Subject: Ball lifter for the end of our row

Hello,

I run a row of table-top modules at hobby shows. Each passes 14 mm, 1.5 g balls to the next. I need one brick-built ball conveyor module to end the row. It takes balls into a hopper, lifts them at least 80 mm in single file where visitors can see them, and drops them into a tub 60 mm tall. Only one will ever be built. The outlet should swing by hand at least 30 degrees to either side, as the tub never stands in the same place.

Our row has rules. The inlet is at least 64 x 64 mm, with its edge no higher than 96 mm. The hopper accepts a batch of 30 balls, and the module passes one ball a second on average. It runs indoors for whole afternoons, so balls must not need poking. A trapped ball must stop it without breaking anything.

I rebuild my modules often, so it must follow my 8 mm building system: 4.9 mm pin holes, 4.75 mm cross axles, and studs 4.9 mm across and 1.8 mm high. It stands on a bare table or on studded baseplates. Without the tub it should fit 350 x 140 mm of table. With the empty tub it should weigh under 450 g, as I lift modules with one hand. Power is 9 V at up to 1 A from the system's 2 x 2 stud plug, with 2.8 W allowed for the drive.

The system's connectors, axles, gears and motors are on sale. Its larger structural elements I can't get in the right mix, so expect to make those. A small prototype shop for plastic parts will do it. It can't pay for moulds, and one person does all the fitting by hand.

Cost matters in a middling way: no luxury, but I'd rather pay a little more than clear jams all day.

Regards

---

**What the row asks of it**

The balls weigh almost nothing. Six on a 45 degree slope pull 6 × 0.0015 × 9.81 × sin 45° = 0.06 N. Friction, jams and hands set the loads, so I work with three cases:

- running, at one ball a second or more
- a trapped ball, with the motor still pushing
- a careless hand, which I take as 10 N at a rail's tip

**How to lift the balls**

| Option | At the brief's limits | Verdict |
|---|---|---|
| Pocketed wheel | Pitch circle of 80 mm or more, so at least 94 mm across with balls | One large special piece; another lift needs another wheel |
| Stepping stairs | Six steps of 14 mm, in two sets moved against each other | More guides and cranks |
| Link belt at 30° | 80 mm of lift takes about 131 mm of length between shafts, and the module grows to about 363 mm | Over 350 mm |
| Link belt at 45° | 85 mm of length between shafts | Chosen |

Beams of 120 and 96 mm on a 40 mm base give the 45 degrees from whole 8 mm pitches.

A ball lies on a link's flat back, against two stems behind it. The stems' round ends are centred 2.7 mm below the ball's centre. The ball would tip over them only at about 73 degrees.

Carriers follow every 24 mm. A ball sits 9 mm ahead of its stems and needs as much in front, 18 mm in all, so 16 mm is too short. Shaft centres of five carriers, 120 mm, lift a ball 89 mm. Four carriers would lift it only 72 mm.

The rails leave 24.2 mm clear, so two balls can't ride abreast.

**A belt with no tensioner**

The belt has 13 light links and 13 pairs of thin tees on short axles. It runs round two three-toothed sprockets. Its slack comes from play: 13 × 0.05 mm in the links and 2 × 0.15 mm at the shafts, 0.95 mm in all.

Pitch errors repeat, because all pieces of a kind come off the same jig. A 0.05 mm position zone lets each pitch be 0.025 mm short, or 0.65 mm over 26 pitches. The usual 0.08 mm zone could take 1.04 mm and lock the belt. The first link and tee from each jig are therefore gauged. The beams that set the shafts' centres keep the usual zone and can take 2 × 0.08 = 0.16 mm more, which leaves 0.14 mm.

At rest the slack hangs in the return run, about √(3 × 120 × 0.95 / 8) = 6.5 mm deep. A slide beam of nine holes limits the sag of the loaded run.

**Getting balls to the belt one at a time**

The hopper floor falls 8.2 degrees between walls 72.6 mm apart. Low cheeks turn the balls in to a throat 20 mm wide. Two balls there must stagger, with their centres 6 mm apart across and 12.6 mm along. At 28 mm they could lock side by side. The cheeks' tops slope back at 18 degrees, so that climbers roll off.

A still funnel can arch. Two stirrer lobes therefore rise 8 mm through the floor in turn, against the flow.

The middle floor beam reaches forward to hold the leading ball. The belt's stems pass within half a millimetre of its tip. Its nose is tapered by 1.5 mm a side, which leaves 1.7 mm to each stem if slack lets them swing wide.

**Drive: low, and on one side**

A motor at the head would pull the loaded run directly, but the stirrer would then need its own drive from about 146 mm away. At the tail, one countershaft serves both. All the gears stand on the far side, which keeps the near side clear of them for visitors.

The train is 8:24 and 8:40, or 15:1. Its centres of 16 and 24 mm fall on the holes of one diagonal beam. An outer beam gives each shaft a further bearing.

| Axis | Needs | Has |
|---|---|---|
| Tail shaft | 0.8 N mm for the balls; 10 to 30 N mm with friction (estimate) | 125 to 250 N mm at clutch slip |
| Stirrer | 0.0147 N × 11.7 mm = 0.2 N mm a ball | Round belt slips near 15 N mm (estimate) |
| Head shaft | Friction only | Idles, turned by the belt |
| Chute swivel | A hand | The turntable's friction holds it |

The bought clutch gear slips at 25 to 50 N mm on the countershaft. The tail axle's torsion constant is about 1.85³ × 7.65 / 3 = 16 mm⁴, so 250 N mm gives 250 × 1.85 / 16 = 29 MPa. A stalled motor without the clutch would put 110 × 15 = 1,650 N mm into it, about 190 MPa, and acetal would fail.

Even at 50 N mm of slip the motor turns at 405 × (1 − 16.7/110) = 343 rpm. The tail then makes 23 rpm and 1.1 carriers pass a second. I expect 25 rpm and 1.25 in normal running.

**Frame, tower and swinging chute**

Two solid side plates of 232 × 57 × 7.8 mm would weigh about 100 g each, together nearly half the mass allowed for the module. Open frames of beams on brick runners stay lighter and can be rebuilt. All runners share the stud grid. The beams beside them hang 2.1 mm above the table, so they clear 1.8 mm studs.

The tower leans 22 degrees to bring its turntable out under the falling balls. The chute falls about 23 degrees. The turntable has no stops, so an arm on the chute meets the tower at 43 degrees either way, before the chute's walls reach the running belt.

**Making one of each**

There are 31 made shapes. That would mean 31 moulds for one module, and milling them all from solid is slow for one person. Nylon powder printing needs no tooling, and reaming gives the fits.

| Pieces | Material | Process | What it asks of the shape |
|---|---|---|---|
| Beams, rails, wall blocks | PA12 | Powder printed, holes reamed | Pockets only 1.5 mm deep, to brush clean |
| Fences | PA12 | Printed upright, reamed | Solid cheeks with no pockets |
| Bricks, plates | PA12 | Printed; bricks' pin holes reamed; studs and sockets milled | Open underside |
| Links, tees | PA12 | Printed, reamed in a jig | 0.05 mm hole position zone |
| Sprockets | PA12 | Printed, cross hole broached | Through hole |
| Pins, axles | Acetal | Bought | – |
| Bushes, connectors, turntable | ABS | Bought | – |
| Gears, clutch, pulleys | Acetal and ABS | Bought | – |
| Round belt | Silicone | Bought, 100 mm loop | Stretched 19% |
| Motor with lead and plug | ABS case | Bought | Two pins |

The motor's flat lead runs under the hopper, over a post, and down at the inlet end.

**Building and clearing it**

1. Build both side frames flat.
2. Close the belt round its sprockets on the bench, carry it by its shafts onto the conveyor's far side, and shut it in with the near side.
3. Join the motor, conveyor and side frames.
4. Slide the tower in and press on the cross members. Two of them sit on both the frame's and the tower's runners, so the tower lifts with the rest.
5. Lower the hopper on and push in its three axles.
6. Add fences and rails, then the gears from outside.

The gears come off without opening the frame. A new belt link means opening the conveyor.

**Check against the brief**

| Target | Verdict |
|---|---|
| Lift 80 mm, single file, in sight | Met: 89 mm. From the side the rails hide a band of each ball |
| One ball a second | To be tested: 1.25 carriers a second, so four in five must be filled |
| Batch of 30 | Room met: about 40 in one layer. Spilling to be tested, as the walls stand only 8 mm above the floor |
| Inlet 64 x 64 mm, edge to 96 mm | Met: the opening is 72.6 mm wide and over 100 mm long, and its edge is at 90 mm. Corner beams of full thickness would stand 99 mm high, so these two are 4 mm thinner, at 99 − 4 = 95 mm, and their pins of 1.5 modules end flush with them. The far wall has no post, as one would carry nothing and reach 100 mm. Only the throat's posts, the rails, the lift and the chute, all beyond the opening, stand higher |
| Swing 30° either way | Met: 43°. Catching every ball at full swing is to be tested |
| Tub 60 mm tall | Met: the chute's lip passes 17 mm above it |
| 350 x 140 mm | Met, the lead aside: 317 x 123 mm with the chute at its worst angle |
| Under 450 g | Met by estimate: 375 g with tub |
| 9 V, 1 A, 2.8 W | Met by estimate through the 2 x 2 stud plug: 0.1 A running, 0.2 A or 1.8 W slipping. Open: 0.85 A or 7.7 W if stalled by a jam ahead of the clutch, until the thermistor acts. The supply's 1 A covers that, but the buyer must be asked whether the drive may pass its 2.8 W for so long. If not, the supply to it needs a current limiter |
| System sizes, baseplates | Met: 4.9 mm pin holes, 4.75 mm axles, studs 4.9 mm across and 1.8 mm high; the low beams pass 0.3 mm over a baseplate's studs |
| Jam without damage | To be tested: 29 MPa in the axle leaves a thin margin, and the rise at the cross's inner corners must still be worked out. If it is too high, the clutch must be one that slips nearer 25 N mm |
| No poking, whole afternoons | To be tested over a full afternoon, with the belt's wear and the motor's heat |
| Middling cost | Not costed: printing, hand fitting and bought elements must be priced before release |

These weak spots remain, and the first three stay open:

- Driving at the tail pulls through the return run, so slack can move to the loaded side. With the longest loop, the sagging return run may clear the chute by only 0.5 mm (estimate). If a full swing shows contact, the chute's upper end must move away from the belt.
- The throat's width is sensitive, and grippy balls may be thrown out by the stirrer. If the row's own balls do so, the throat needs a cover, which isn't in the model yet.
- A hand's 10 N at a rail's tip puts about 30 N into its tie, under 2 MPa. The rail itself bends with 10 × 48 = 480 N mm at the tie's hole, about 10 MPa. The rail's sideways stiffness is untested, and its deflection must be worked out.
- The chute's lip, at about 84 mm, suits a tub. It is too low to feed another hopper with a 96 mm edge.

design.py (build123d, millimetres) builds the pieces and their assembly, and ends with product, the parts list, where each made piece names the folder of its shop programs. Its other words: bodies: what moves as one, the first standing still; joins: how the copies of a body hold; joints: a tree, each at 0 in the pose drawn; stops: copies that meet at the end of a range; loops: pins that close a linkage; couples: gears, screws, belts and cables; followers: pushed along until they touch; cables: drawn only; order: each copy with the way it comes from, and how far; show: about six seconds of the product at work; beside: lies by the product; pushed: stays until it is moved on; yearly: how many are made in a year; spec: the ratings, loads, sizes and flows of such a product; drives: what moves each axis; tools: tool points with their payload; tolerances: datums, sizes and fits that matter, by piece. Part 1 of 2:

FILE: design.py
"""Brick-built ball conveyor module: stirred hopper, link belt at 45 degrees, swivel chute and 9 V gear motor.

One is built. Its pins, axles, connectors, gears, turntable and motor are the building system's, and are bought.
Its beams, bricks and belt links keep the system's sizes, but are printed and reamed in place of moulded"""

import math
from collections import defaultdict
from functools import cache
from itertools import pairwise

from build123d import *


# ---- The building system: beams, bricks, pins, axles and wheels mate on these sizes
M = 8  # module: pitch of holes and studs
PLAY = 0.2  # between neighbouring elements
BEAM_W = 7.4
BEAM_T = M - PLAY
THIN_T = M / 2 - PLAY
HOLE_D = 4.9  # system pin hole
GRIP_D = 4.7  # a round hole that grips the ribs of a system axle
SEAT_DEPTH, DRILL_POINT = 4.6, 118  # the same, blind
PITCH_ZONE = 0.08  # where the drill jig puts a hole
CBORE_D, CBORE_H = 6.2, 0.8  # takes a pin's collar or lip
LEAD_IN = 0.3
HOLE_LEAD_IN = 0.5  # depth of the chamfer at a pin hole's mouth
SLEEVE_D = 6.9  # wall that the cores leave round a hole
CORE_W, CORE_DEPTH = 5.0, 1.5  # shallow, so that the powder brushes out
BEND = math.degrees(math.atan2(4, 3))  # bent beams follow the 3-4-5 triangle
BRICK_H, PLATE_H, BRICK_HOLE_Z = 9.6, 3.2, 5.8
STUD_D, STUD_H = 4.9, 1.8
STUD_GRIP = 0.08  # a stud is this much larger than the room between the walls, or between a wall and an underside pin
BAR_D = 3.2  # system bar: hollow studs, pin bores
ROOF_T = 1.1
AXLE_D, RIB_T = 4.75, 1.85  # system cross axle
CROSS_D, CROSS_T = 4.7, 1.9  # cross hole: grips the ribs' tips
PIN_D = 4.95  # friction pin: tight in the hole
PIN_WAIST_D, PIN_BAND_L, MIDDLE_SLOT_L = 4.8, 3, 7  # a long shank grips only where it is slotted, and slides in with about 10 N
COLLAR_D, COLLAR_H = 6.0, 1.4
BARB, LIP_H = 0.3, 0.8
SLIT_W, SLIT_L = 1.0, 5.6
BUSH_WAIST_D, BUSH_RIM_H, BUSH_SLOT_L = 6.6, 1.2, 4

# ---- Frame; points are (x, z)
BASE_Z = BRICK_HOLE_Z
CHORD_Z = BASE_Z + 6 * M
CHORD_X = 6  # first hole of the top chord
RUNNER_JOINT_X = CHORD_X + 14 * M  # where the two runners, and the two chord beams, meet
END_LEG_X = CHORD_X + M
LEG_X = {-1: CHORD_X + 13 * M, 1: CHORD_X + 11 * M}  # near side, far side
SPLICE_X = {-1: CHORD_X + 10 * M, 1: CHORD_X + 9 * M}
CROSS_MEMBER_X = [CHORD_X + 2.5 * M, CHORD_X + 21.5 * M, CHORD_X + 23.5 * M]
TAIL = (CHORD_X + 18 * M, CHORD_Z)
STRUT_FOOT = (TAIL[0] + 5 * M, CHORD_Z)
CENTRES, STRUT_L = 15 * M, 12 * M  # with the chord they make the 45 degree triangle

# ---- Hopper, throat and rails
HOPPER_PIVOT = (RUNNER_JOINT_X, CHORD_Z + M)
FLOOR_L, HOPPER_LINK_L = 14 * M, 3 * M
WALL_BLOCK_AT, FLOOR_PIN_AT = 2 * M, 10 * M  # down the floor
NOSE_TAPER = 1.5  # off each side of the middle floor beam's tip, where the belt's stems pass it
FENCE_X, FENCE_Z = RUNNER_JOINT_X - M / 2, CHORD_Z + M / 2  # under a fence's first hole
FENCE_PIN = (RUNNER_JOINT_X + 3 * M, CHORD_Z + M)
SHELF_Z, SHELF_SLOPE = 70, 18  # inside each fence a cheek turns the balls in to the throat, and its top sheds those that climb on it
THROAT_W, CHEEK_ANGLE = 20, 68  # the balls fall into single file over the stirrer
STIRRER_NOTCH_D = 6
GUARD_X, GUARD_Z = FENCE_X + 4 * M, CHORD_Z + 5 * M
GUARD_TURN = 30  # its thin link reaches in by one module
UPPER_RAIL_AT, LOWER_RAIL_AT, TIE_RAIL_AT = M, -4 * M, 5 * M  # from the red pin
NEAR_TIE_L, TIE_STRUT_AT = 4 * M, 10 * M
FAR_TIE_L, TIE_SIDE_AT = 3 * M, 11 * M  # the far tie goes straight down to the side beam

# ---- Stirrer: two lobes that rise through the floor in turn, against the flow, so that balls can't arch at the throat
STIRRER_AT = 13 * M  # down the floor
PULLEY_D, CORD_D, PULLEY_LAYER = 18, 1.5, 7.75  # at the cord's middle; the 100 mm belt is stretched 19% and slips near 15 N mm

# ---- Belt: light two-hole beams between pairs of thin black tee beams, on short axles
TEE_PITCH, LINK_PITCH = 2 * M, M
CARRIER_PITCH = TEE_PITCH + LINK_PITCH
TEE_LAYER = 0.75
LINK_HOLE_D = 4.8  # runs on the axles; with the shafts' play the loop has 1 mm of slack
BELT_PITCH_ZONE = 0.05  # where the drill jigs put the axles' holes: the pitches add up round the loop, which has no take-up
SPROCKET_TEETH = 3  # one between each pair of tees
SPROCKET_R = math.sqrt((TEE_PITCH**2 + TEE_PITCH * LINK_PITCH + LINK_PITCH**2) / 3)  # through the belt's axles
TOOTH_STEP = 360 / SPROCKET_TEETH
TEE_ARC = 2 * math.degrees(math.asin(TEE_PITCH / 2 / SPROCKET_R))
SPROCKET_TIP_R, SPROCKET_PLAY, SEAT_PLAY = 12.5, 0.25, 0.05  # a pocket is longer than its link, but carries it on the pitch circle
TOOTH_TAPER_R, TOOTH_TAPER = 9.5, 1  # the teeth thin out, to find their way between the tees
RUN_LINKS = 2 * CENTRES // CARRIER_PITCH
LINKS = 2 * SPROCKET_TEETH + 2 * RUN_LINKS
SLIDE_BEAM_AT = 3 * M  # its ends clear the sprockets by 8 and 16
SLIDE_PIN_HOLES = {-1: (4, 9), 1: (5, 10)}

# ---- Tower and chute
TOWER_RUNNER_X = CHORD_X + 21 * M
TOWER_FOOT = (CHORD_X + 28 * M, BASE_Z)
COLUMN_HOLES, COLUMN_LEAN, TABLE_TILT = 8, 22, 3
COLUMN_PIN_HOLES = (2, 5)
TABLE_D, TABLE_SPIGOT_D, TABLE_T, TABLE_LAP = 34, 30, 2, 0.5
SWIVEL = -20  # from the belt's line, as it stands
STOP_FACE, STOP_EDGE = M + BEAM_T / 2, (BEAM_W / 2, 2 * M + BEAM_T / 2)  # from the turntable's axis: the tower's far face, and the edge of the stop arm's finger
SWIVEL_REACH = math.degrees(math.acos(STOP_FACE / math.hypot(*STOP_EDGE)) - math.atan2(*STOP_EDGE))  # either side of the belt's line, until they meet; the chute's walls stay clear of the running belt
BRACE_HOLES, BRACE_RISE_HOLES = 5, 3
BRACKET_L, CHUTE_SPAN = 4 * M, 7 * M
CHUTE_WALL_AT, CHUTE_BLOCK_AT = M, 2 * M

# ---- Spur train, module 1
PINION_TEETH, CLUTCH_TEETH, WHEEL_TEETH = 8, 24, 40
PINION_SHIFT, BACKLASH = 0.5, 0.2  # the backlash comes off the wheels
PINION_DEPTHS, WHEEL_DEPTHS = (0.9, 1.4), (1.25, 1.15)  # addendum, dedendum
MOTOR_BEAM_FOOT = (TAIL[0] - 8 * M, BASE_Z)
COUNTER_HOLE, MOTOR_HOLE, SPACER_HOLE = 3, 5, 7
WHEEL_LAYER, CLUTCH_LAYER = 6, 8.5
GEAR_WEB_T, WHEEL_RIM_D, CLUTCH_CAP_D = 1.6, 33.5, 18

# ---- Medium 9 V motor, along z with its face at 0
MOTOR_D, MOTOR_L, MOTOR_BASE_AT = 24, 49, 35
OUTPUT_L = 9
WIRE_D, CORES, LEAD_Y, LEAD_DEPTH = 1.3, 4, -4.2, 4
PLUG_AT = (-40, -34)  # on the table

# ---- Balls and tub
BALL_D, BALL_HOLE_D = 14, 1.6
BALL_R = BALL_D / 2
HOPPER_LANES = (  # where each ball rolls down the floor, row after row from the throat
    (-23, 23), (16, -29, -27, 3), (-9, 14, 29, 29), (2, -14, 17, 29), (17, 3, -11, 13),
    (-1, 29, 5, -25), (-15, 26, -29, -23, -11))
BLUE_BALLS = ((1, 1), (4, 3))  # row and place in it
HEAP_LANE = 26
CHUTE_BALLS = (2.5, 5.5, 7.5)  # in modules down the chute
TUB_L, TUB_W, TUB_H, TUB_T = 96, 68, 60, 1.0  # at the bottom
TUB_TAPER, TUB_CORNER, TUB_BAND_H, TUB_STEP, TUB_RIM_W = 5, 9, 7, 1.2, 2.5
TUB_RIB_T, TUB_RIB_FOOT = 0.8, 0.8  # beside each corner, from the band's foot to the rim
TUB_AT, TUB_TURN = (325, -57), 70

UP = (Align.CENTER, Align.CENTER, Align.MIN)
DOWN = (Align.CENTER, Align.CENTER, Align.MAX)


# ======== Features that the elements share

def polar(radius, angle, centre=(0, 0)):
    return (centre[0] + radius * math.cos(math.radians(angle)), centre[1] + radius * math.sin(math.radians(angle)))


def heading(start, end):
    return math.degrees(math.atan2(end[1] - start[1], end[0] - start[0]))


def row(count, angle=0, start=(0, 0)):
    """Centres of a straight row of holes."""
    return [polar(k * M, angle, start) for k in range(count)]


def facing_down(z):
    return Plane(origin=(0, 0, z), x_dir=(1, 0, 0), z_dir=(0, 0, -1))


def turned(profile):
    """A solid of revolution about z from (radius, z) points."""
    with BuildPart() as solid:
        with BuildSketch(Plane.XZ):
            with BuildLine():
                Polyline(*profile, close=True)
            make_face()
        revolve(axis=Axis.Z)
    return solid.part


@cache
def cross_section(across, rib):
    with BuildSketch() as cross:
        Rectangle(2 * across, rib)
        Rectangle(rib, 2 * across)
        Circle(across / 2, mode=Mode.INTERSECT)
    return cross.sketch


@cache
def cross_socket(depth):
    """The room of a cross socket under z = 0, with a lead-in at its mouth."""
    with BuildPart() as room:
        extrude(cross_section(CROSS_D, CROSS_T), amount=-depth)
        Cone(CROSS_T / 2 - 0.1, CROSS_D / 2 + 0.25, 2 * LEAD_IN, align=DOWN)
    return room.part


@cache
def cross_hole(length):
    """The room of a cross hole about z = 0: two sockets back to back."""
    with BuildPart() as room:
        with Locations((0, 0, length / 2)):
            add(cross_socket(length / 2))
        mirror(about=Plane.XY)
    return room.part


@cache
def pin_hole(length=BEAM_T, d=HOLE_D):
    """The room of a pin hole about z = 0, counterbored and chamfered from both faces."""
    half, floor = length / 2, length / 2 - CBORE_H
    side = [(0, half), (CBORE_D / 2, half), (CBORE_D / 2, floor), (d / 2 + LEAD_IN, floor), (d / 2, floor - HOLE_LEAD_IN)]
    return turned(side + [(r, -z) for r, z in reversed(side)])


@cache
def grip_hole(length=BEAM_T):
    """The room of a hole about z = 0 that grips an axle, chamfered at both mouths."""
    side = [(0, length / 2), (GRIP_D / 2 + LEAD_IN, length / 2), (GRIP_D / 2, length / 2 - LEAD_IN)]
    return turned(side + [(r, -z) for r, z in reversed(side)])


@cache
def axle_seat(depth):
    """The room of a blind hole under z = 0 that grips an axle's end."""
    point = GRIP_D / 2 / math.tan(math.radians(DRILL_POINT / 2))
    return turned([(0, 0), (GRIP_D / 2 + LEAD_IN, 0), (GRIP_D / 2, -LEAD_IN), (GRIP_D / 2, -depth), (0, -depth - point)])


@cache
def beam_cores():
    """The two waisted pockets between neighbouring holes, one from each face; at the face they open into the counterbores."""
    with BuildPart() as cores:
        with BuildSketch(facing_down(BEAM_T / 2)):
            Rectangle(M - HOLE_D + 2 * LEAD_IN, CORE_W)
        extrude(amount=CBORE_H)
        with BuildSketch(facing_down(BEAM_T / 2 - CBORE_H)):
            Rectangle(M / 2, CORE_W)
            with Locations((-M / 2, 0), (M / 2, 0)):
                Circle(SLEEVE_D / 2, mode=Mode.SUBTRACT)
        extrude(amount=CORE_DEPTH - CBORE_H)
        mirror(about=Plane.XY)
    return cores.part


def holes_of(legs):
    return legs[0] + [hole for leg in legs[1:] for hole in leg[1:]]


def beam_outline(*legs):
    with BuildSketch() as outline:
        for leg in legs:
            with Locations((Vector(leg[0]) + Vector(leg[-1])) / 2):
                SlotCenterToCenter(math.dist(leg[0], leg[-1]), BEAM_W, rotation=heading(leg[0], leg[-1]))
    return outline.sketch


def beam(*legs, grips=(), plain=(), thick=BEAM_T, d=HOLE_D):
    """A studless beam through rows of holes along z; grips: the holes that hold an axle; plain: places that stay solid."""
    pin_holes = [hole for hole in holes_of(legs) if hole not in (*grips, *plain)]
    cores = [Location((Vector(a) + Vector(b)) / 2, heading(a, b)) for leg in legs for a, b in pairwise(leg) if a in pin_holes and b in pin_holes]
    with BuildPart() as part:
        extrude(beam_outline(*legs), amount=thick / 2, both=True)
        with Locations(*pin_holes):
            add(pin_hole(thick, d), mode=Mode.SUBTRACT)
        for hole in grips:
            with Locations(hole):
                add(grip_hole(thick), mode=Mode.SUBTRACT)
        if cores and thick == BEAM_T:
            with Locations(*cores):
                add(beam_cores(), mode=Mode.SUBTRACT)
    return part.part


def wall_block(places, seats):
    """A beam with its holes up, and two blind seats in its -y side for the ends of a floor's axles."""
    with BuildPart() as part:
        add(beam(places, plain=seats))
        with Locations(*[Location((x, -BEAM_W / 2, 0), (90, 0, 0)) for x, _ in seats]):
            add(axle_seat(SEAT_DEPTH), mode=Mode.SUBTRACT)
    return part.part


def studded(studs, height):
    """A brick or plate one stud wide, from x = 0: shell, underside pins and studs."""
    length, room = studs * M, STUD_D - STUD_GRIP
    wall = (BEAM_T - room) / 2
    with BuildPart() as part:
        with BuildSketch():
            with Locations((length / 2, 0)):
                Rectangle(length - PLAY, BEAM_T)
        extrude(amount=height)
        with BuildSketch():
            with Locations((length / 2, 0)):
                Rectangle(length - PLAY - 2 * wall, room)
        extrude(amount=height - ROOF_T, mode=Mode.SUBTRACT)
        with Locations(*row(studs - 1, start=(M, 0))):
            Cylinder((M - room) / 2, min(height, BRICK_HOLE_Z) - ROOF_T, align=UP)
        with Locations(*[(x, 0, height) for x, _ in row(studs, start=(M / 2, 0))]):
            Cylinder(STUD_D / 2, STUD_H, align=UP)
        chamfer(part.edges().group_by(Axis.Z)[-1], LEAD_IN)
    return part.part


def brick(studs):
    """A perforated brick: a sleeve and a pin hole between each two hollow studs."""
    holes = [(x, BRICK_HOLE_Z) for x, _ in row(studs - 1, start=(M, 0))]
    with BuildPart() as part:
        add(studded(studs, BRICK_H))
        with BuildSketch(Plane.XZ):
            with Locations(*holes):
                Circle(SLEEVE_D / 2 - 0.1)
                Rectangle(SLEEVE_D - 0.2, BRICK_H - BRICK_HOLE_Z - ROOF_T / 2, align=(Align.CENTER, Align.MIN))
        extrude(amount=STUD_D / 2, both=True)
        with Locations(*[Location((x, 0, z), (90, 0, 0)) for x, z in holes]):
            add(pin_hole(), mode=Mode.SUBTRACT)
        with Locations(*[(x, 0, BRICK_H) for x, _ in row(studs, start=(M / 2, 0))]):
            Cylinder((BAR_D - PLAY) / 2, STUD_H, align=UP, mode=Mode.SUBTRACT)
    return part.part


def barbed_end(d, hole, end):
    """(radius, z) points of a pin's end at z = end: a ramp that lets it be pulled out, the lip, and its lead-in."""
    way = math.copysign(1, end)
    return [(d / 2, end - way * (LIP_H + BARB / 2)), (hole / 2 + BARB, end - way * (LIP_H - 0.1)), (hole / 2 - 0.1, end)]


def core_pin(start, end):
    """The bore of a hollow pin, from its mouth at z = start."""
    return turned([(0, start), (BAR_D / 2, start), (BAR_D / 2, end), (0, end)])


def slit(end, length=SLIT_L, d=PIN_D):
    """The slot that lets the lip at z = end spring in; the lip fades out toward it, so that all of it passes the hole."""
    with BuildPart() as slot:
        with BuildSketch(Plane.XZ):
            with Locations((0, end)):
                SlotOverall(2 * length, SLIT_W, rotation=90)
        extrude(amount=M / 2, both=True)
        with BuildSketch(Plane.XY.offset(end)):
            Circle(M / 2 - PLAY)
            SlotCenterToCenter(2 * BARB, d, mode=Mode.SUBTRACT)
        extrude(amount=LIP_H + BARB, both=True)
    return slot.part


COLLAR = [(PIN_D / 2, -COLLAR_H / 2), (COLLAR_D / 2, -COLLAR_H / 2), (COLLAR_D / 2, COLLAR_H / 2), (PIN_D / 2, COLLAR_H / 2)]


def pin_end(modules):
    return modules * M - math.copysign(PLAY / 2, modules)


def long_shank(way):
    """(radius, z) points of a shank of two modules along way * z: a waist with a band in the first, the barbed end in the second."""
    end, waist, grip = pin_end(2 * way), PIN_WAIST_D / 2, PIN_D / 2
    low, high, slit_root = (M - PIN_BAND_L) / 2, (M + PIN_BAND_L) / 2, abs(end) - SLIT_L
    side = [(waist, low - LEAD_IN), (grip, low), (grip, high), (waist, high + LEAD_IN), (waist, slit_root + SLIT_W / 2), (grip, slit_root + SLIT_W)]
    return [(r, way * z) for r, z in side] + barbed_end(PIN_D, HOLE_D, end)


def middle_slot(way):
    """The slot that lets a long shank's band spring in."""
    with BuildPart() as slot:
        with BuildSketch(Plane.XZ):
            with Locations((0, way * ((COLLAR_H + MIDDLE_SLOT_L) / 2 + PLAY))):
                SlotOverall(MIDDLE_SLOT_L, SLIT_W, rotation=90)
        extrude(amount=M / 2, both=True)
    return slot.part


def friction_pin(modules, upper):
    """Collar at z = 0, one module below it and so many above, whose outline is upper."""
    low, high = pin_end(-1), pin_end(modules)
    with BuildPart() as part:
        add(turned([(0, low), *reversed(barbed_end(PIN_D, HOLE_D, low)), *COLLAR[:-1], *upper, (0, high)]))
        add(core_pin(low, high), mode=Mode.SUBTRACT)
        for end in (low, high):
            add(slit(end, min(SLIT_L, abs(end) - COLLAR_H / 2 - PLAY)), mode=Mode.SUBTRACT)
    return part.part


def axle(modules):
    """A cross axle from z = 0, chamfered at both ends."""
    low, high, r = PLAY / 2, modules * M - PLAY / 2, AXLE_D / 2
    with BuildPart() as part:
        extrude(cross_section(AXLE_D, RIB_T), amount=modules * M)
        add(turned([(0, low), (r - 2 * LEAD_IN, low), (r + 1, low + 1 + 2 * LEAD_IN), (r + 1, high - 1 - 2 * LEAD_IN), (r - 2 * LEAD_IN, high), (0, high)]), mode=Mode.INTERSECT)
    return part.part


def bush_outline(middle=0):
    half = [(BEAM_W / 2, BEAM_T / 2), (BEAM_W / 2, BEAM_T / 2 - BUSH_RIM_H), (BUSH_WAIST_D / 2, BEAM_T / 2 - BUSH_RIM_H - 0.5)]
    return [(r, middle - z) for r, z in half] + [(r, middle + z) for r, z in reversed(half)]


def involute_gear(teeth, module, thin, shift=0, addendum=1.0, dedendum=1.25):
    """A 20 degree spur outline with a tooth on +x; thin comes off each tooth at the pitch circle."""
    pitch = module * teeth / 2
    pressure = math.radians(20)
    base, tip, root = pitch * math.cos(pressure), pitch + module * (addendum + shift), pitch - module * (dedendum - shift)
    thickness = module * (math.pi / 2 + 2 * shift * math.tan(pressure)) - thin

    def flank(radius, side):
        roll = math.acos(min(base / radius, 1))
        half = thickness / 2 / pitch + math.tan(pressure) - pressure - math.tan(roll) + roll
        return polar(radius, side * math.degrees(half))

    foot = max(base, root)
    with BuildLine() as tooth:
        for side in (-1, 1):
            Spline(*[flank(foot + (tip - foot) * (k / 5) ** 2, side) for k in range(6)])
            if root < foot:
                Line(flank(root, side), flank(foot, side))
        Line(flank(tip, -1), flank(tip, 1))
        Line(flank(root, 1), Vector(flank(root, -1)).rotate(Axis.Z, 360 / teeth))
    with BuildSketch() as outline:
        add(Face(Wire([edge.rotate(Axis.Z, k * 360 / teeth) for k in range(teeth) for edge in tooth.edges()])))
    return outline.sketch


# ======== Beams, bricks and plates

def make_beam_1():
    with BuildPart() as part:
        Cylinder(BEAM_W / 2, BEAM_T)
        add(pin_hole(), mode=Mode.SUBTRACT)
    return part.part


def make_beam_2():
    return beam(row(2))


def make_beam_3():
    return beam(row(3))


def make_beam_4():
    return beam(row(4))


def make_beam_5():
    return beam(row(5))


def make_beam_7():
    return beam(row(7))


def make_beam_9():
    return beam(row(9))


def make_beam_11():
    return beam(row(11))


def make_beam_13():
    return beam(row(13))


def make_beam_15():
    return beam(row(15))


BENT_LEGS = (row(6), row(4, BEND, (5 * M, 0)))
BRACE_LEGS = (row(BRACE_HOLES), row(BRACE_RISE_HOLES, BEND, row(BRACE_HOLES)[-1]))
BRACE_GRIPS = row(2)
COLUMN = row(COLUMN_HOLES, 90 - COLUMN_LEAN)
TOWER_LEGS = (row(2, 0, (-M, 0)), COLUMN, row(3, -TABLE_TILT, COLUMN[-1]))
STOP_LEGS = (row(2, 180 - TABLE_TILT, COLUMN[-1]), row(2, -TABLE_TILT, TOWER_LEGS[-1][-1]))
*FLOOR_HOLES, NOSE = row(15)
U_LEGS = (row(4), row(2, 90), row(2, 90, (3 * M, 0)))
U_GRIPS = [leg[-1] for leg in U_LEGS[1:]]
THIN_GRIPS = row(3)[::2]
WALL_SEATS, CHUTE_SEATS = row(5)[1::2], row(4)[1:3]


def make_floor_beam():
    """The middle of the hopper's floor; the leading ball waits on its solid, tapered nose"""
    root, tip = NOSE[0], NOSE[0] + BEAM_W / 2
    with BuildPart() as part:
        add(beam([*FLOOR_HOLES, NOSE], plain=[NOSE]))
        with BuildSketch(Plane.XZ):
            Polygon((root, BEAM_T / 2), (tip, BEAM_T / 2 - NOSE_TAPER), (tip, BEAM_T / 2), align=None)
            mirror(about=Plane.XZ)
        extrude(amount=BEAM_W, both=True, mode=Mode.SUBTRACT)
    return part.part


def make_bent_beam():
    return beam(*BENT_LEGS)


def make_brace_beam():
    return beam(*BRACE_LEGS, grips=BRACE_GRIPS)


def make_tower_beam():
    """A leaning column, with a short leg for the runner and one for the turntable."""
    return beam(*TOWER_LEGS)


def make_far_tower_beam():
    """Its top leg runs on by a solid module each way, for the stop arm to meet"""
    return beam(*TOWER_LEGS, *STOP_LEGS, plain=[leg[-1] for leg in STOP_LEGS])


def make_stop_arm():
    """It grips the far ends of the braces' axles, and its finger reaches down past the turntable"""
    with BuildPart() as part:
        extrude(beam_outline(BRACE_GRIPS), amount=BEAM_T / 2, both=True)
        extrude(Plane.XY.offset(BEAM_T / 2) * beam_outline(row(3, 90)), amount=BEAM_T)
        with Locations((*BRACE_GRIPS[0], BEAM_T / 2)):
            add(grip_hole(2 * BEAM_T), mode=Mode.SUBTRACT)
        with Locations(BRACE_GRIPS[1]):
            add(grip_hole(), mode=Mode.SUBTRACT)
    return part.part


def make_u_beam():
    """Pinned inside the chord, it carries the hopper's pivot and the fence's pin"""
    return beam(*U_LEGS, grips=U_GRIPS)


def make_thin_beam():
    return beam(row(3), grips=THIN_GRIPS, thick=THIN_T)


def make_corner_beam():
    """It ties the hopper's end bar to a wall; thin, to stay under the inlet's 96 mm"""
    return beam(row(5), thick=THIN_T)


def make_wall_block():
    return wall_block(row(5), WALL_SEATS)


def make_chute_block():
    return wall_block(row(4), CHUTE_SEATS)


def make_brick_8():
    return brick(8)


def make_brick_9():
    """The last cross member: it spans both runners between the uprights."""
    return brick(9)


def make_brick_10():
    return brick(10)


def make_brick_14():
    return brick(14)


def make_plate_4():
    return studded(4, PLATE_H)


# ======== Throat fences, from the foot of their first hole

def course(number):
    """Height of the middle of a fence's course, counted from 0 at the chord."""
    return (number + 0.5) * M


FENCE_TOP = course(2) + BEAM_T / 2
FENCE_PIN_HOLES = [(0, 0, course(2)), (3 * M, 0, course(2))]
FENCE_SEATS = [(M, 0, FENCE_TOP), (2 * M, 0, FENCE_TOP - M)]
FENCE_SEAT_DEPTH = M + 1
GUARD_HOLE = (GUARD_X - FENCE_X, 0, (M + FENCE_TOP) / 2)
FENCE_FOOT_HOLE = (FENCE_PIN[0] - FENCE_X, -M, FENCE_PIN[1] - FENCE_Z)


def cheek():
    """What lies inside the far fence: a foot on the chord, and a wedge over the floor's end that clears the stirrer"""
    here, start, end = FENCE.inverse(), -BEAM_W / 2, GUARD_X - FENCE_X + BEAM_W / 2
    outside, inside = -BEAM_W / 2, THROAT_W / 2 - 5 * M
    throat = start + (outside - inside) / math.tan(math.radians(CHEEK_ANGLE))
    with BuildPart() as wedge:
        with BuildSketch(Plane.XY.offset(M)):
            Polygon((start, outside), (throat, inside), (end, inside), (end, outside), align=None)
        extrude(amount=2 * M)
        split(bisect_by=Plane(here * SHELF), keep=Keep.BOTTOM)
        with Locations(here * HOPPER * Location((FLOOR_L, 0, BEAM_W / 2 + PLAY))):
            Box(4 * M, 12 * M, M, align=DOWN, mode=Mode.SUBTRACT)
        with Locations(here * flat(STIRRER, 1)):
            Cylinder(M + BEAM_W / 2 + 3 * PLAY, M + 4 * PLAY, mode=Mode.SUBTRACT)
        with Locations((end, -M, -PLAY)):
            Box(end - M - PLAY, BEAM_T, M + PLAY, align=(Align.MAX, Align.CENTER, Align.MIN))
        with Locations(Location(FENCE_FOOT_HOLE, (90, 0, 0))):
            add(pin_hole(), mode=Mode.SUBTRACT)
    return wedge.part


def fence():
    """A flat block on two legs with a window between them, and with seats for a post and the guard's axle."""
    with BuildPart() as part:
        extrude(Plane.XY.offset(-PLAY) * beam_outline(row(5)), amount=FENCE_TOP + PLAY)
        with BuildSketch(Plane.XZ):
            with Locations((M, M)):
                Rectangle(M + PLAY, 2 * M, align=(Align.CENTER, Align.MAX))
            with Locations((2.5 * M, M)):
                Rectangle(3 * M, 2 * M, align=(Align.MIN, Align.MAX))
            with Locations((2 * M, FENCE_TOP)):
                Rectangle(M, 2 * M)
        extrude(amount=M, both=True, mode=Mode.SUBTRACT)
        add(cheek())
        with Locations(*FENCE_PIN_HOLES):
            add(pin_hole(), mode=Mode.SUBTRACT)
            Cylinder(HOLE_D / 2, FENCE_TOP, align=DOWN, mode=Mode.SUBTRACT)
        with Locations(*FENCE_SEATS):
            add(axle_seat(FENCE_SEAT_DEPTH), mode=Mode.SUBTRACT)
        with Locations(GUARD_HOLE):
            add(grip_hole(FENCE_TOP - M), mode=Mode.SUBTRACT)
    return part.part


def make_near_fence():
    with BuildPart() as part:
        add(fence())
        mirror(about=Plane.XZ, mode=Mode.REPLACE)
    return part.part


def make_far_fence():
    """The stirrer's axle passes a notch in its first leg"""
    with BuildPart() as part:
        add(fence())
        with Locations(Location((STIRRER[0] - FENCE_X, 0, STIRRER[1] - FENCE_Z), (90, 0, 0))):
            Cylinder(STIRRER_NOTCH_D / 2, 2 * M, mode=Mode.SUBTRACT)
    return part.part


# ======== Belt

TEE_LEGS = (row(3), row(2, 90, (M, 0)))
TEE_GRIPS = row(3)[::2]


def make_link_beam():
    """The ball lies on its back."""
    return beam(row(2), d=LINK_HOLE_D)


def make_tee_beam():
    """An outer link; the stems of a pair push the ball and centre it."""
    return beam(*TEE_LEGS, grips=TEE_GRIPS, thick=THIN_T)


def make_sprocket():
    """Three teeth, one of them on +y, and between them three seats for the links."""
    pocket = BEAM_W / 2 + SPROCKET_PLAY
    seat = math.sqrt(SPROCKET_R**2 - (LINK_PITCH / 2) ** 2) + SPROCKET_PLAY - SEAT_PLAY
    axles = [polar(SPROCKET_R, 90 + k * TOOTH_STEP + side * TEE_ARC / 2) for k in range(SPROCKET_TEETH) for side in (-1, 1)]
    with BuildSketch() as tooth:  # each flank is the path of a link that swings in about the axle across the tooth
        Circle(SPROCKET_TIP_R)
        for centre in axles[:2]:
            with Locations(centre):
                Circle(TEE_PITCH - pocket - PLAY, mode=Mode.INTERSECT)
    with BuildPart() as part:
        with BuildSketch():
            Polygon(*axles, align=None)
            with PolarLocations(0, SPROCKET_TEETH):
                add(tooth.sketch)
            with PolarLocations(seat, SPROCKET_TEETH, -90):
                SlotCenterToCenter(LINK_PITCH, 2 * pocket, rotation=90, mode=Mode.SUBTRACT)
        extrude(amount=BEAM_T / 2, both=True)
        side = [(0, BEAM_T / 2), (TOOTH_TAPER_R, BEAM_T / 2), (SPROCKET_TIP_R + 1, BEAM_T / 2 - TOOTH_TAPER)]
        add(turned(side + [(r, -z) for r, z in reversed(side)]), mode=Mode.INTERSECT)
        add(cross_hole(BEAM_T), mode=Mode.SUBTRACT)
    return part.part


# ======== Bought: pins, axles, bushes and connectors

def make_short_pin():
    return friction_pin(1, [COLLAR[-1], *barbed_end(PIN_D, HOLE_D, pin_end(1))])


def make_stub_pin():
    """A module of pin below the collar, and half a module above it for a thin beam."""
    return friction_pin(0.5, [COLLAR[-1], *barbed_end(PIN_D, HOLE_D, pin_end(0.5))])


def make_long_pin():
    with BuildPart() as part:
        add(friction_pin(2, [(PIN_WAIST_D / 2, COLLAR_H / 2), *long_shank(1)]))
        add(middle_slot(1), mode=Mode.SUBTRACT)
    return part.part


def make_axle_pin():
    """A module of axle below the collar, a module of pin above it."""
    high = pin_end(1)
    with BuildPart() as part:
        add(turned([(0, 0), (COLLAR_D / 2, 0), *COLLAR[2:], *barbed_end(PIN_D, HOLE_D, high), (0, high)]))
        add(core_pin(high, COLLAR_H), mode=Mode.SUBTRACT)
        add(slit(high), mode=Mode.SUBTRACT)
        with Locations((0, 0, -M)):
            add(axle(1))
        extrude(cross_section(AXLE_D, RIB_T), amount=-M / 2)
    return part.part


def make_stop_pin():
    """Two modules of pin below z = 0, and a bush above it."""
    low, top = pin_end(-2), M / 2 + BEAM_T / 2
    with BuildPart() as part:
        add(turned([(0, low), *reversed(long_shank(-1)), (PIN_WAIST_D / 2, PLAY / 2), *bush_outline(M / 2), (0, top)]))
        add(core_pin(low, 0), mode=Mode.SUBTRACT)
        add(slit(low), mode=Mode.SUBTRACT)
        add(middle_slot(-1), mode=Mode.SUBTRACT)
        with Locations((0, 0, top)):
            add(cross_socket(M - 2), mode=Mode.SUBTRACT)
    return part.part


def make_axle_2():
    return axle(2)


def make_axle_3():
    return axle(3)


def make_axle_4():
    return axle(4)


def make_axle_5():
    return axle(5)


def make_axle_6():
    return axle(6)


def make_axle_9():
    return axle(9)


def make_axle_10():
    return axle(10)


def make_axle_11():
    return axle(11)


def make_axle_13():
    return axle(13)


def make_bush():
    """A spool on a cross hole, with a slot through each side of its waist."""
    with BuildPart() as part:
        add(turned([(0, -BEAM_T / 2), *bush_outline(), (0, BEAM_T / 2)]))
        add(cross_hole(BEAM_T), mode=Mode.SUBTRACT)
        for side in (-1, 1):
            with BuildSketch(Plane(origin=(0, side * BEAM_W / 2, 0), x_dir=(0, 0, 1), z_dir=(0, -side, 0))):
                SlotOverall(BUSH_SLOT_L, SLIT_W)
            extrude(amount=BEAM_W / 2, mode=Mode.SUBTRACT)
    return part.part


def beam_end():
    """The round end of a beam about z, cut off just past half a module."""
    with BuildPart() as end:
        with BuildSketch():
            Circle(BEAM_W / 2)
            Rectangle((M + PLAY) / 2, BEAM_W, align=(Align.MIN, Align.CENTER))
        extrude(amount=BEAM_T / 2, both=True)
    return end.part


def make_cross_block():
    """A cross hole along z at the origin, and a pin hole along y one module further."""
    with BuildPart() as part:
        add(beam_end())
        with Locations(Location((M, 0, 0), (90, 0, 180))):
            add(beam_end())
        add(cross_hole(BEAM_T), mode=Mode.SUBTRACT)
        with Locations(Location((M, 0, 0), (90, 0, 0))):
            add(pin_hole(), mode=Mode.SUBTRACT)
    return part.part


def make_angle_connector():
    """A pin hole along z at the origin, and an axle socket along +x."""
    mouth = M + BEAM_T / 2
    with BuildPart() as part:
        add(beam_end())
        with BuildSketch(Plane.YZ):
            Circle(BEAM_W / 2 - 0.1)
        extrude(amount=mouth)
        add(pin_hole(), mode=Mode.SUBTRACT)
        with Locations(Location((mouth, 0, 0), (0, 90, 0))):
            add(cross_socket(mouth - M / 2), mode=Mode.SUBTRACT)
    return part.part


def make_axle_link():
    """Two cross holes; a lobe of the stirrer"""
    with BuildPart() as part:
        extrude(beam_outline(row(2)), amount=BEAM_T / 2, both=True)
        with Locations(*row(2)):
            add(cross_hole(BEAM_T), mode=Mode.SUBTRACT)
    return part.part


# ======== Bought: spur train and stirrer drive

def web_recesses(rim_d, width):
    """What is cored from both faces of a wheel, between its hub and its rim."""
    with BuildPart() as room:
        add(turned([(BEAM_W / 2, width / 2), (rim_d / 2, width / 2), (rim_d / 2, GEAR_WEB_T / 2), (BEAM_W / 2, GEAR_WEB_T / 2)]))
        mirror(about=Plane.XY)
    return room.part


def make_pinion():
    with BuildPart() as part:
        extrude(involute_gear(PINION_TEETH, 1, 0, PINION_SHIFT, *PINION_DEPTHS), amount=BEAM_T / 2, both=True)
        add(cross_hole(BEAM_T), mode=Mode.SUBTRACT)
    return part.part


def make_gear_wheel():
    with BuildPart() as part:
        with BuildSketch(Plane.XY.offset(-THIN_T / 2)):
            add(involute_gear(WHEEL_TEETH, 1, BACKLASH, -PINION_SHIFT, *WHEEL_DEPTHS))
        extrude(amount=THIN_T)
        Cylinder(BEAM_W / 2 + PLAY, BEAM_T)
        add(web_recesses(WHEEL_RIM_D, BEAM_T), mode=Mode.SUBTRACT)
        with Locations(*[(x, y) for x in (-M, 0, M) for y in (-M, 0, M) if x or y]):
            Cylinder(HOLE_D / 2, BEAM_T, mode=Mode.SUBTRACT)
        add(cross_hole(BEAM_T), mode=Mode.SUBTRACT)
    return part.part


def make_clutch_gear():
    """Its rim slips on its hub in a jam; the spring between them is inside the unit."""
    with BuildPart() as part:
        extrude(involute_gear(CLUTCH_TEETH, 1, BACKLASH, -PINION_SHIFT, *WHEEL_DEPTHS), amount=BEAM_T / 2, both=True)
        with BuildSketch(facing_down(BEAM_T / 2)):
            Circle(CLUTCH_CAP_D / 2 + PLAY)
            Circle(CLUTCH_CAP_D / 2, mode=Mode.SUBTRACT)
        extrude(amount=CBORE_H, mode=Mode.SUBTRACT)
        add(cross_hole(BEAM_T), mode=Mode.SUBTRACT)
    return part.part


def make_pulley():
    """A thin wheel with a 60 degree vee for the stirrer's round belt."""
    rim, root, apex, flare = (PULLEY_D + CORD_D) / 2, PULLEY_D / 2 - 1, PULLEY_D / 2 - CORD_D, math.tan(math.radians(30))
    half = [(0, THIN_T / 2), (rim, THIN_T / 2), (rim, (rim - apex) * flare), (root, (root - apex) * flare)]
    with BuildPart() as part:
        add(turned(half + [(r, -z) for r, z in reversed(half)]))
        add(web_recesses(2 * root - 2, THIN_T), mode=Mode.SUBTRACT)
        add(cross_hole(THIN_T), mode=Mode.SUBTRACT)
    return part.part


def make_round_belt():
    """Stretched from the countershaft, at the origin, to the stirrer."""
    span = math.dist(COUNTER, STIRRER)
    with BuildPart() as part:
        with BuildLine() as middle:
            loop = CenterArc((span, 0), PULLEY_D / 2, -90, 180), CenterArc((0, 0), PULLEY_D / 2, 90, 180)
            Line(loop[0] @ 1, loop[1] @ 0)
            Line(loop[1] @ 1, loop[0] @ 0)
        with BuildSketch(Plane(origin=middle.wire() @ 0, z_dir=middle.wire() % 0)):
            Circle(CORD_D / 2)
        sweep(path=middle.wire())
    return part.part


# ======== Bought: the turntable under the chute, about z; it has no stops

def table_lug(root, side):
    """Three pin holes along y, one module above (side 1) or below (-1) the turntable; it stands on the plane root."""
    with BuildPart() as lug:
        with BuildSketch(root.rotated((90, 0, 0))) as outline:
            Rectangle(2 * M + BEAM_T, M + BEAM_W / 2 - abs(root.origin.Z), align=(Align.CENTER, Align.MIN))
            fillet(outline.vertices().group_by(Axis.Y)[-1], BEAM_W / 2)
        extrude(amount=BEAM_T / 2, both=True)
        with Locations(*[Location((x, 0, side * M), (90, 0, 0)) for x in (-M, 0, M)]):
            add(pin_hole(), mode=Mode.SUBTRACT)
        with Locations(*[Location((x, 0, side * M), (90, 0, 0)) for x in (-M / 2, M / 2)]):
            add(beam_cores(), mode=Mode.SUBTRACT)
    return lug.part


def make_turntable_base():
    """A light rim and a spigot, on a lug."""
    spigot = (TABLE_SPIGOT_D - PLAY) / 2
    with BuildPart() as part:
        add(turned([(0, -TABLE_T), (TABLE_D / 2, -TABLE_T), (TABLE_D / 2, -TABLE_LAP), (spigot, -TABLE_LAP), (spigot, TABLE_T), (0, TABLE_T)]))
        add(table_lug(facing_down(-TABLE_T), -1))
    return part.part


def make_turntable_top():
    """A black cup under a lug."""
    edge, top = PLAY / 2 - TABLE_LAP, 2 * TABLE_T
    with BuildPart() as part:
        add(turned([(0, TABLE_T), (TABLE_SPIGOT_D / 2, TABLE_T), (TABLE_SPIGOT_D / 2, edge), (TABLE_D / 2, edge), (TABLE_D / 2, top), (0, top)]))
        add(table_lug(Plane.XY.offset(top), 1))
    return part.part


# ======== Bought: the medium motor

def make_motor_case():
    """Four system pin holes round the output, a stud base, and the lead's mouth at the back."""
    with BuildPart() as part:
        Cylinder(MOTOR_D / 2, MOTOR_L, align=DOWN)
        chamfer(part.edges().group_by(Axis.Z)[0], 1)
        with Locations((0, 0, -MOTOR_BASE_AT)):
            Box(2 * M - PLAY, MOTOR_D / 2 + PLATE_H, 3 * M - PLAY, align=(Align.CENTER, Align.MIN, Align.CENTER))
        with BuildSketch(Plane(origin=(0, MOTOR_D / 2 + PLATE_H, -MOTOR_BASE_AT), x_dir=(1, 0, 0), z_dir=(0, -1, 0))):
            Rectangle(M + STUD_D, 2 * M + STUD_D)
            with GridLocations(0, M, 1, 2):
                Circle((M * math.sqrt(2) - STUD_D) / 2, mode=Mode.SUBTRACT)
        extrude(amount=PLATE_H - ROOF_T, mode=Mode.SUBTRACT)
        Cylinder((BEAM_W + PLAY) / 2, OUTPUT_L + PLAY / 2, align=DOWN, mode=Mode.SUBTRACT)
        with Locations((0, 0, -BEAM_T / 2)), PolarLocations(M, 4):
            add(pin_hole(), mode=Mode.SUBTRACT)
        with BuildSketch(Plane.XY.offset(-MOTOR_L)):
            with Locations((0, LEAD_Y)):
                SlotOverall(CORES * WIRE_D + PLAY, WIRE_D + PLAY)
        extrude(amount=LEAD_DEPTH, mode=Mode.SUBTRACT)
    return part.part


def make_motor_output():
    """A hub with the system's cross socket."""
    with BuildPart() as part:
        Cylinder(BEAM_W / 2, OUTPUT_L, align=DOWN)
        add(cross_socket(M), mode=Mode.SUBTRACT)
    return part.part


def make_lead_plug():
    """On its lead: the system's 2 x 2 stud plug, with its four contacts in the key beside the studs"""
    with BuildPart() as part:
        Box(2 * M - PLAY, 2 * M - PLAY, 2 * PLATE_H, align=UP)
        with Locations((M / 2, 0, 2 * PLATE_H)), GridLocations(0, M, 1, 2):
            Cylinder(STUD_D / 2, STUD_H, align=UP)
        with Locations((-M / 2, 0, 2 * PLATE_H)):
            Box(STUD_D, M + STUD_D, STUD_H, align=UP)
            with GridLocations(0, 3, 1, CORES):
                Box(STUD_D, 1, STUD_H, align=UP, mode=Mode.SUBTRACT)
        Box(M + STUD_D, M + STUD_D, PLATE_H - ROOF_T, align=UP, mode=Mode.SUBTRACT)
    return part.part


# ======== Bought: what the module works on, and the tub that it fills

def make_ball():
    """A 14 mm bead."""
    with BuildPart() as part:
        Sphere(BALL_D / 2)
        Cylinder(BALL_HOLE_D / 2, BALL_D, rotation=(50, 20, 0), mode=Mode.SUBTRACT)
    return part.part


def make_tub():
    """A tapered thin-wall tub with a stacking band, a flat rim and a rib beside each corner."""
    slope, band_z = math.tan(math.radians(TUB_TAPER)), TUB_H - TUB_BAND_H

    def outline(z, out):
        grow = z * slope + out
        with BuildSketch(Plane.XY.offset(z), mode=Mode.PRIVATE) as section:
            RectangleRounded(TUB_L + 2 * grow, TUB_W + 2 * grow, TUB_CORNER + grow)
        return section.sketch

    def rib(z, out, thick):
        with BuildSketch(Plane.XY.offset(z), mode=Mode.PRIVATE) as section:
            Rectangle(TUB_L + 2 * (z * slope + TUB_STEP + out), thick)
        return section.sketch

    with BuildPart() as ribs:
        loft([rib(band_z, TUB_RIB_FOOT, TUB_RIB_T), rib(TUB_H - TUB_T, TUB_RIM_W - PLAY, TUB_RIB_T + PLAY)])
    with BuildPart() as part:
        loft([outline(0, 0), outline(band_z, 0)])
        fillet(part.edges().group_by(Axis.Z)[0], 3)
        loft([outline(band_z, TUB_STEP), outline(TUB_H, TUB_STEP)])
        extrude(outline(TUB_H, TUB_STEP + TUB_RIM_W), amount=-TUB_T)
        with GridLocations(0, TUB_W - 2 * (TUB_CORNER + TUB_T), 1, 2):
            add(ribs.part)
        with BuildPart(mode=Mode.SUBTRACT) as room:
            loft([outline(TUB_T, -TUB_T), outline(band_z + TUB_T, -TUB_T)])
            fillet(room.edges().group_by(Axis.Z)[0], 3 - TUB_T)
            loft([outline(band_z + TUB_T, TUB_STEP - TUB_T), outline(TUB_H, TUB_STEP - TUB_T)])
    return part.part


# ======== Where the elements stand

X, Y, Z = Vector(1, 0, 0), Vector(0, 1, 0), Vector(0, 0, 1)
NEAR, FAR = SIDES = (-1, 1)
WORLD = Location()


def along(start, end, distance):
    return polar(distance, heading(start, end), start)


def apex(a, from_a, b, from_b, side):
    """The third corner of a triangle of beams on a and b; side 1 is left of the way from a to b."""
    base = math.dist(a, b)
    return polar(from_a, heading(a, b) + side * math.degrees(math.acos((from_a**2 + base**2 - from_b**2) / (2 * from_a * base))), a)


def tilted(point, angle):
    """A frame at (x, z) whose x axis rises by angle."""
    return Location((point[0], 0, point[1]), (0, -angle, 0))


def flat(point, layer, angle=0, frame=WORLD, flip=False):
    """Holes along y: at (x, z) in the layer that lies so many modules from the middle, pointing at angle."""
    return frame * Location((0, layer * M, 0)) * tilted(point, angle) * Rotation(-90 if flip else 90, 0, 0)


def upright(x, layer, z, angle=0, frame=WORLD):
    """Holes along z."""
    return frame * Location((x, layer * M, z), angle)


def across(point, layer, way, angle=0, frame=WORLD):
    """A pin from its collar, or an axle from its end, that runs from a layer's face toward way * y."""
    return flat(point, layer, angle, frame, flip=way > 0)


HEAD = apex(TAIL, CENTRES, STRUT_FOOT, STRUT_L, 1)
SLOPE_ANGLE = heading(TAIL, HEAD)
SLOPE = tilted(TAIL, SLOPE_ANGLE)  # x up the belt

FLOOR_START = apex(HOPPER_PIVOT, FLOOR_L, (CHORD_X, CHORD_Z), HOPPER_LINK_L, -1)
CABLE_BAR = along(FLOOR_START, (CHORD_X, CHORD_Z), 2 * M)
HOPPER_ANGLE = heading(FLOOR_START, HOPPER_PIVOT)
HOPPER = tilted(FLOOR_START, HOPPER_ANGLE)  # origin on the floor's first axle, x down the floor
STIRRER = along(FLOOR_START, HOPPER_PIVOT, STIRRER_AT)

FENCE = upright(FENCE_X, 5, FENCE_Z)  # the far one
SHELF = Location((FENCE_X - BEAM_W / 2, 5 * M - BEAM_W / 2, SHELF_Z), -CHEEK_ANGLE) * Rotation(SHELF_SLOPE, 0, 0)  # x along its cheek's edge, y up the top

TIE_FEET = {NEAR: along(STRUT_FOOT, HEAD, TIE_STRUT_AT), FAR: along(TAIL, HEAD, TIE_SIDE_AT)}
TIE_HEAD = apex(TIE_FEET[FAR], FAR_TIE_L, TIE_FEET[NEAR], NEAR_TIE_L, 1)
CRANK_X = polar(2 * M, GUARD_TURN, (GUARD_X, 0))[0]
RAIL_ANGLE = math.degrees(math.acos((TIE_HEAD[0] - CRANK_X - M) / TIE_RAIL_AT))
RAIL_PIVOT = polar(-TIE_RAIL_AT, RAIL_ANGLE, TIE_HEAD)
RAIL = tilted(RAIL_PIVOT, RAIL_ANGLE)  # origin on the red pin

TABLE = tilted(polar((COLUMN_HOLES - 1) * M, 90 - COLUMN_LEAN, TOWER_FOOT), -TABLE_TILT) * Location((M, 0, M))
TABLE_TOP = TABLE * Rotation(0, 0, SWIVEL)
BRACKET_FOOT, BRACE_FOOT = (-M, M), (0, M)
BRACE_TIP = tuple(Vector(BRACE_FOOT) + Vector(BRACE_LEGS[1][-1]))[:2]
CHUTE_START = apex(BRACKET_FOOT, BRACKET_L, BRACE_TIP, CHUTE_SPAN, 1)
CHUTE = TABLE_TOP * tilted(CHUTE_START, heading(CHUTE_START, BRACE_TIP))

MOTOR_BEAM_ANGLE = heading(TAIL, MOTOR_BEAM_FOOT)
COUNTER, MOTOR_AT, SPACER_AT = (along(TAIL, MOTOR_BEAM_FOOT, hole * M) for hole in (COUNTER_HOLE, MOTOR_HOLE, SPACER_HOLE))
MOTOR_ANGLE = MOTOR_BEAM_ANGLE + 180
MOTOR = flat(MOTOR_AT, 4.5 - PLAY / 2 / M, MOTOR_ANGLE, flip=True)

places = defaultdict(list)  # piece: where its copies stand
steps = defaultdict(list)  # group: its steps of assembly
bodies = defaultdict(list)
joins = []
runners, floor, fences = {}, {}, {}  # copies that others sit on or meet, by side or layer


def put(group, piece, place, way, body="frame", path=None):
    """One more copy of a piece, which comes into its group from way; gives the copy's name."""
    places[piece].append(place)
    copy = f"{piece}-{len(places[piece])}"
    bodies[body].append(copy)
    steps[group].append(step(copy, way, path))
    return copy


def put_with(group, piece, place, body):
    """The moving part of a bought unit, which comes with the copy put last."""
    put(group, piece, place, Z, body)
    steps[group][-2]["put"] += steps[group].pop()["put"]


def step(what, way, path=None):
    if path:
        return {"put": [what], "path": [list(move) for move in path]}
    return {"put": [what], "from": list(way), "travel": 15 * M}


def install(group, into, way, path=None):
    steps[into] += [{"group": group, "steps": steps[group]}, step("@" + group, way, path)]


def point_of(frame, *point):
    """A point of a frame, as the room sees it."""
    return (frame * Location(Vector(*point))).position


def turn_of(frame, way):
    return point_of(frame, way) - frame.position


# ---- Side frames

def build_side(s):
    group, out = "near side" if s == NEAR else "far side", s * Y
    leg, brace = LEG_X[s], LEG_X[s] - M
    for x in (END_LEG_X, leg):
        put(group, "Beam 7", flat((x, BASE_Z), 3 * s, 90), out)
    put(group, "Bent beam", flat((brace - 4 * M, CHORD_Z), 3 * s, BEND - 90, flip=True), out)
    for point in ((END_LEG_X, BASE_Z), (END_LEG_X, CHORD_Z), (brace - 4 * M, CHORD_Z), (leg, BASE_Z)):
        put(group, "Short pin", across(point, 3.5 * s, s), out)
    put(group, "Short pin" if s == NEAR else "Long pin", across((brace, BASE_Z), 3.5 * s, s), out)
    put(group, "Long pin", across((leg, CHORD_Z), 3.5 * s, s), out)
    runners["long", s] = put(group, "Brick 14", upright(CHORD_X, 4 * s, 0), out)
    runners["short", s] = put(group, "Brick 10", upright(RUNNER_JOINT_X, 4 * s, 0), out)
    plate = put(group, "Plate 4", upright(RUNNER_JOINT_X - 2 * M, 4 * s, BRICK_H), Z, path=[3 * Z, 5 * M * out])
    joins.extend([plate, runners[length, s], "press"] for length in ("long", "short"))
    put(group, "Beam 15", flat((CHORD_X, CHORD_Z), 4 * s), out)
    put(group, "Beam 9", flat((RUNNER_JOINT_X + M, CHORD_Z), 4 * s), out)
    for point in ((SPLICE_X[s], CHORD_Z), (RUNNER_JOINT_X + M, CHORD_Z), (STRUT_FOOT[0], BASE_Z)):
        put(group, "Short pin", across(point, 4.5 * s, s), out)
    put(group, "Beam 7", flat((SPLICE_X[s], CHORD_Z), 5 * s), out)
    put(group, "Beam 9", flat((STRUT_FOOT[0], BASE_Z), 5 * s, 90), out)
    for piece, x in (("Short pin", CHORD_X), ("Long pin", RUNNER_JOINT_X), ("Long pin", RUNNER_JOINT_X + 2 * M) if s == NEAR else ("Short pin", RUNNER_JOINT_X + 3 * M), ("Long pin", STRUT_FOOT[0])):
        put(group, piece, across((x, CHORD_Z), 3.5 * s, s), -out)
    put(group, "Beam 4", flat(FLOOR_START, 3 * s, heading(FLOOR_START, CABLE_BAR)), -out)  # the hopper's links stand on friction pins, ready for it
    put(group, "U beam", flat((RUNNER_JOINT_X, CHORD_Z), 3 * s), -out)
    if s == FAR:
        put_strut(group, s)
        put(group, "Post", across(CABLE_BAR, 2.5, -1), -out)  # the lead lies on it
        put(group, "Beam 11", flat(TAIL, 5, MOTOR_BEAM_ANGLE), out)  # the motor's beam
        for offset in (-M, M):
            put(group, "Short pin", across(along(MOTOR_AT, TAIL, offset), 4.5, 1), -out)
    return group


def put_strut(group, s):
    put(group, "Beam 13", flat(STRUT_FOOT, 3 * s, heading(STRUT_FOOT, HEAD)), -Y)

# ---- Belt

def belt_pin(k, turn=0):
    """Where axle k stands on the slope's frame once the sprockets have turned so far; link 0, a pair of tees, is about to leave the tail."""
    def angle(j):
        return 90 + TEE_ARC / 2 - turn - TOOTH_STEP * (j // 2) - TEE_ARC * (j % 2)

    def run(j):
        return CARRIER_PITCH * (j // 2) + TEE_PITCH * (j % 2)

    top, bottom = (min(range(-LINKS, LINKS), key=lambda j: abs(angle(j) - side)) for side in (90, -90))  # the corners that the two runs leave from
    k = top + (k - top) % LINKS
    if k <= top + RUN_LINKS:
        return polar(SPROCKET_R, angle(top), (run(k) - run(top), 0))
    if k <= bottom + RUN_LINKS:
        return polar(SPROCKET_R, angle(k - RUN_LINKS), (CENTRES, 0))
    if k <= bottom + 2 * RUN_LINKS:
        return polar(SPROCKET_R, angle(bottom), (2 * CENTRES + run(bottom) - run(k), 0))
    return polar(SPROCKET_R, angle(k - 2 * RUN_LINKS))


def link_angle(k, turn=0):
    return heading(belt_pin(k, turn), belt_pin(k + 1, turn))


def link_frame(k, turn=0):
    return SLOPE * tilted(belt_pin(k, turn), link_angle(k, turn))


def build_belt():
    """Built lying on the bench, round its sprockets: the axles stand in the far tees, the links drop over them, and the near tees are pressed on.

    Its slack hangs in the return run, which sags about 6 mm and is drawn straight"""
    group, outer = "belt loop", range(0, LINKS, 2)
    shafts = (("tail shaft", 0, "Axle 13", -5.5, (1, 2)), ("head shaft", CENTRES, "Axle 9", -4.5, (1,)))

    def put_tee(k, s):
        put(group, "Tee beam", flat((0, 0), s * TEE_LAYER, frame=link_frame(k)), -Y, f"link {k}")

    for k in outer:
        put_tee(k, FAR)
        for at in (0, TEE_PITCH):
            put(group, "Black axle 2", across((at, 0), -1, 1, frame=link_frame(k)), -Y, f"link {k}")
    for body, at, *_ in shafts:
        put(group, "Sprocket", flat((at, 0), 0, frame=SLOPE), -Y, body)
    for k in outer:
        put(group, "Link beam", flat((0, 0), 0, frame=link_frame(k + 1)), -Y, f"link {k + 1}")
    for k in outer:
        put_tee(k, NEAR)
    for body, at, piece, first, layers in shafts:
        put(group, piece, across((at, 0), first, 1, frame=SLOPE), -Y, body)
        for s in SIDES:
            for layer in layers:
                put(group, "Black bush", flat((at, 0), layer * s, frame=SLOPE), s * Y, body)
    return group


def put_conveyor_side(group, s):
    for hole in SLIDE_PIN_HOLES[s]:
        put(group, "Long pin", across((hole * M, 0), s / 2, s, frame=SLOPE), s * Y)
        put(group, "Black beam 1", flat((hole * M, 0), s, frame=SLOPE), s * Y)
    put(group, "Black beam 15", flat((M, 0), 2 * s, frame=SLOPE), s * Y)
    for at in (M, 3 * M):
        put(group, "Short pin", across((at, 0), 2.5 * s, s, frame=SLOPE), s * Y)
    put(group, "Black beam 4", flat((0, 0), 3 * s, frame=SLOPE), s * Y)


def build_conveyor():
    """The closed belt is carried by its two shafts onto the far side, whose holes set their centres; the near side shuts it in."""
    group = "conveyor"
    put(group, "Black beam 9", flat((SLIDE_BEAM_AT, 0), 0, frame=SLOPE), -Y)  # stops the loaded run's sag
    put_conveyor_side(group, FAR)
    install(build_belt(), group, -Y)
    put_conveyor_side(group, NEAR)
    return group


# ---- Hopper

def build_hopper():
    group, up = "hopper", turn_of(HOPPER, Z)
    floor[0] = put(group, "Floor beam", flat((M, 0), 0, frame=HOPPER), -Y)  # reaches on to the belt
    put(group, "Long pin", across((FLOOR_PIN_AT, 0), -0.5, 1, frame=HOPPER), -Y)
    for seat, _ in WALL_SEATS:
        put(group, "Axle 10", across((WALL_BLOCK_AT + seat, 0), -5, 1, frame=HOPPER), -Y)
    put(group, "Axle 11", across(STIRRER, -3, 1, HOPPER_ANGLE), -Y, "stirrer")
    for s in SIDES:
        out = s * Y
        floor[s] = put(group, "Beam 11", flat((0, 0), s, frame=HOPPER), out)
        put(group, "Axle link", flat(STIRRER, s, HOPPER_ANGLE + 90 * (1 + s)), out, "stirrer")
        floor[2 * s] = put(group, "Beam 15", flat((0, 0), 2 * s, frame=HOPPER), out)
        floor[3 * s] = put(group, "Beam 13", flat((M, 0), 3 * s, frame=HOPPER), out)
        floor[4 * s] = put(group, "Beam 15", flat((0, 0), 4 * s, frame=HOPPER), out)
        put(group, "Wall block", facing_in(WALL_BLOCK_AT, 5 * s, HOPPER), out)
    put("end bar", "Axle 9", across((-M, M), -4.5, 1, frame=HOPPER), -Y)
    for s in SIDES:
        for at in (WALL_BLOCK_AT, WALL_BLOCK_AT + 4 * M):
            put(group, "Short pin", upright(at, 5 * s, M / 2, frame=HOPPER), up)
        put(group, "Beam 13", upright(0, 5 * s, M, frame=HOPPER), up)
        put(group, "Short pin", upright(M, 5 * s, M / 2, frame=HOPPER), -up)
        put(group, "Cross block", flat((0, 0), 5 * s, 0, HOPPER), -up)
        for at in (0, 3 * M):  # the wall's holes between these are taken from below
            put(group, "Blue pin", upright(at, 5 * s, 1.5 * M, frame=HOPPER), up)
        put("end bar", "Angle connector", upright(-M, 5 * s, M, -90 * s, HOPPER), s * Y)
        put("end bar", "Blue pin", upright(-M, 5 * s, 1.5 * M, frame=HOPPER), up)
        put("end bar", "Corner beam", upright(-M, 5 * s, 1.75 * M, frame=HOPPER), up)
    install("end bar", group, up)
    return group


def facing_in(x, layer, frame):
    """A wall block beside a floor, with its seats toward the middle."""
    return upright(x, layer, 0, frame=frame) * Rotation(180 * (layer < 0), 0, 0)


def mount_hopper(group):
    """It is lowered over its four links on the closed frame; three axles then pin it, one at a time."""
    up = turn_of(HOPPER, Z)
    install(build_hopper(), group, up)
    for s in SIDES:
        put(group, "Axle 3", across(HOPPER_PIVOT, 1.5 * s, s), s * Y)
    put(group, "Dark bush", flat((0, 0), 0, frame=HOPPER), up)
    put(group, "Axle 11", across((0, 0), -5.5, 1, frame=HOPPER), -Y)
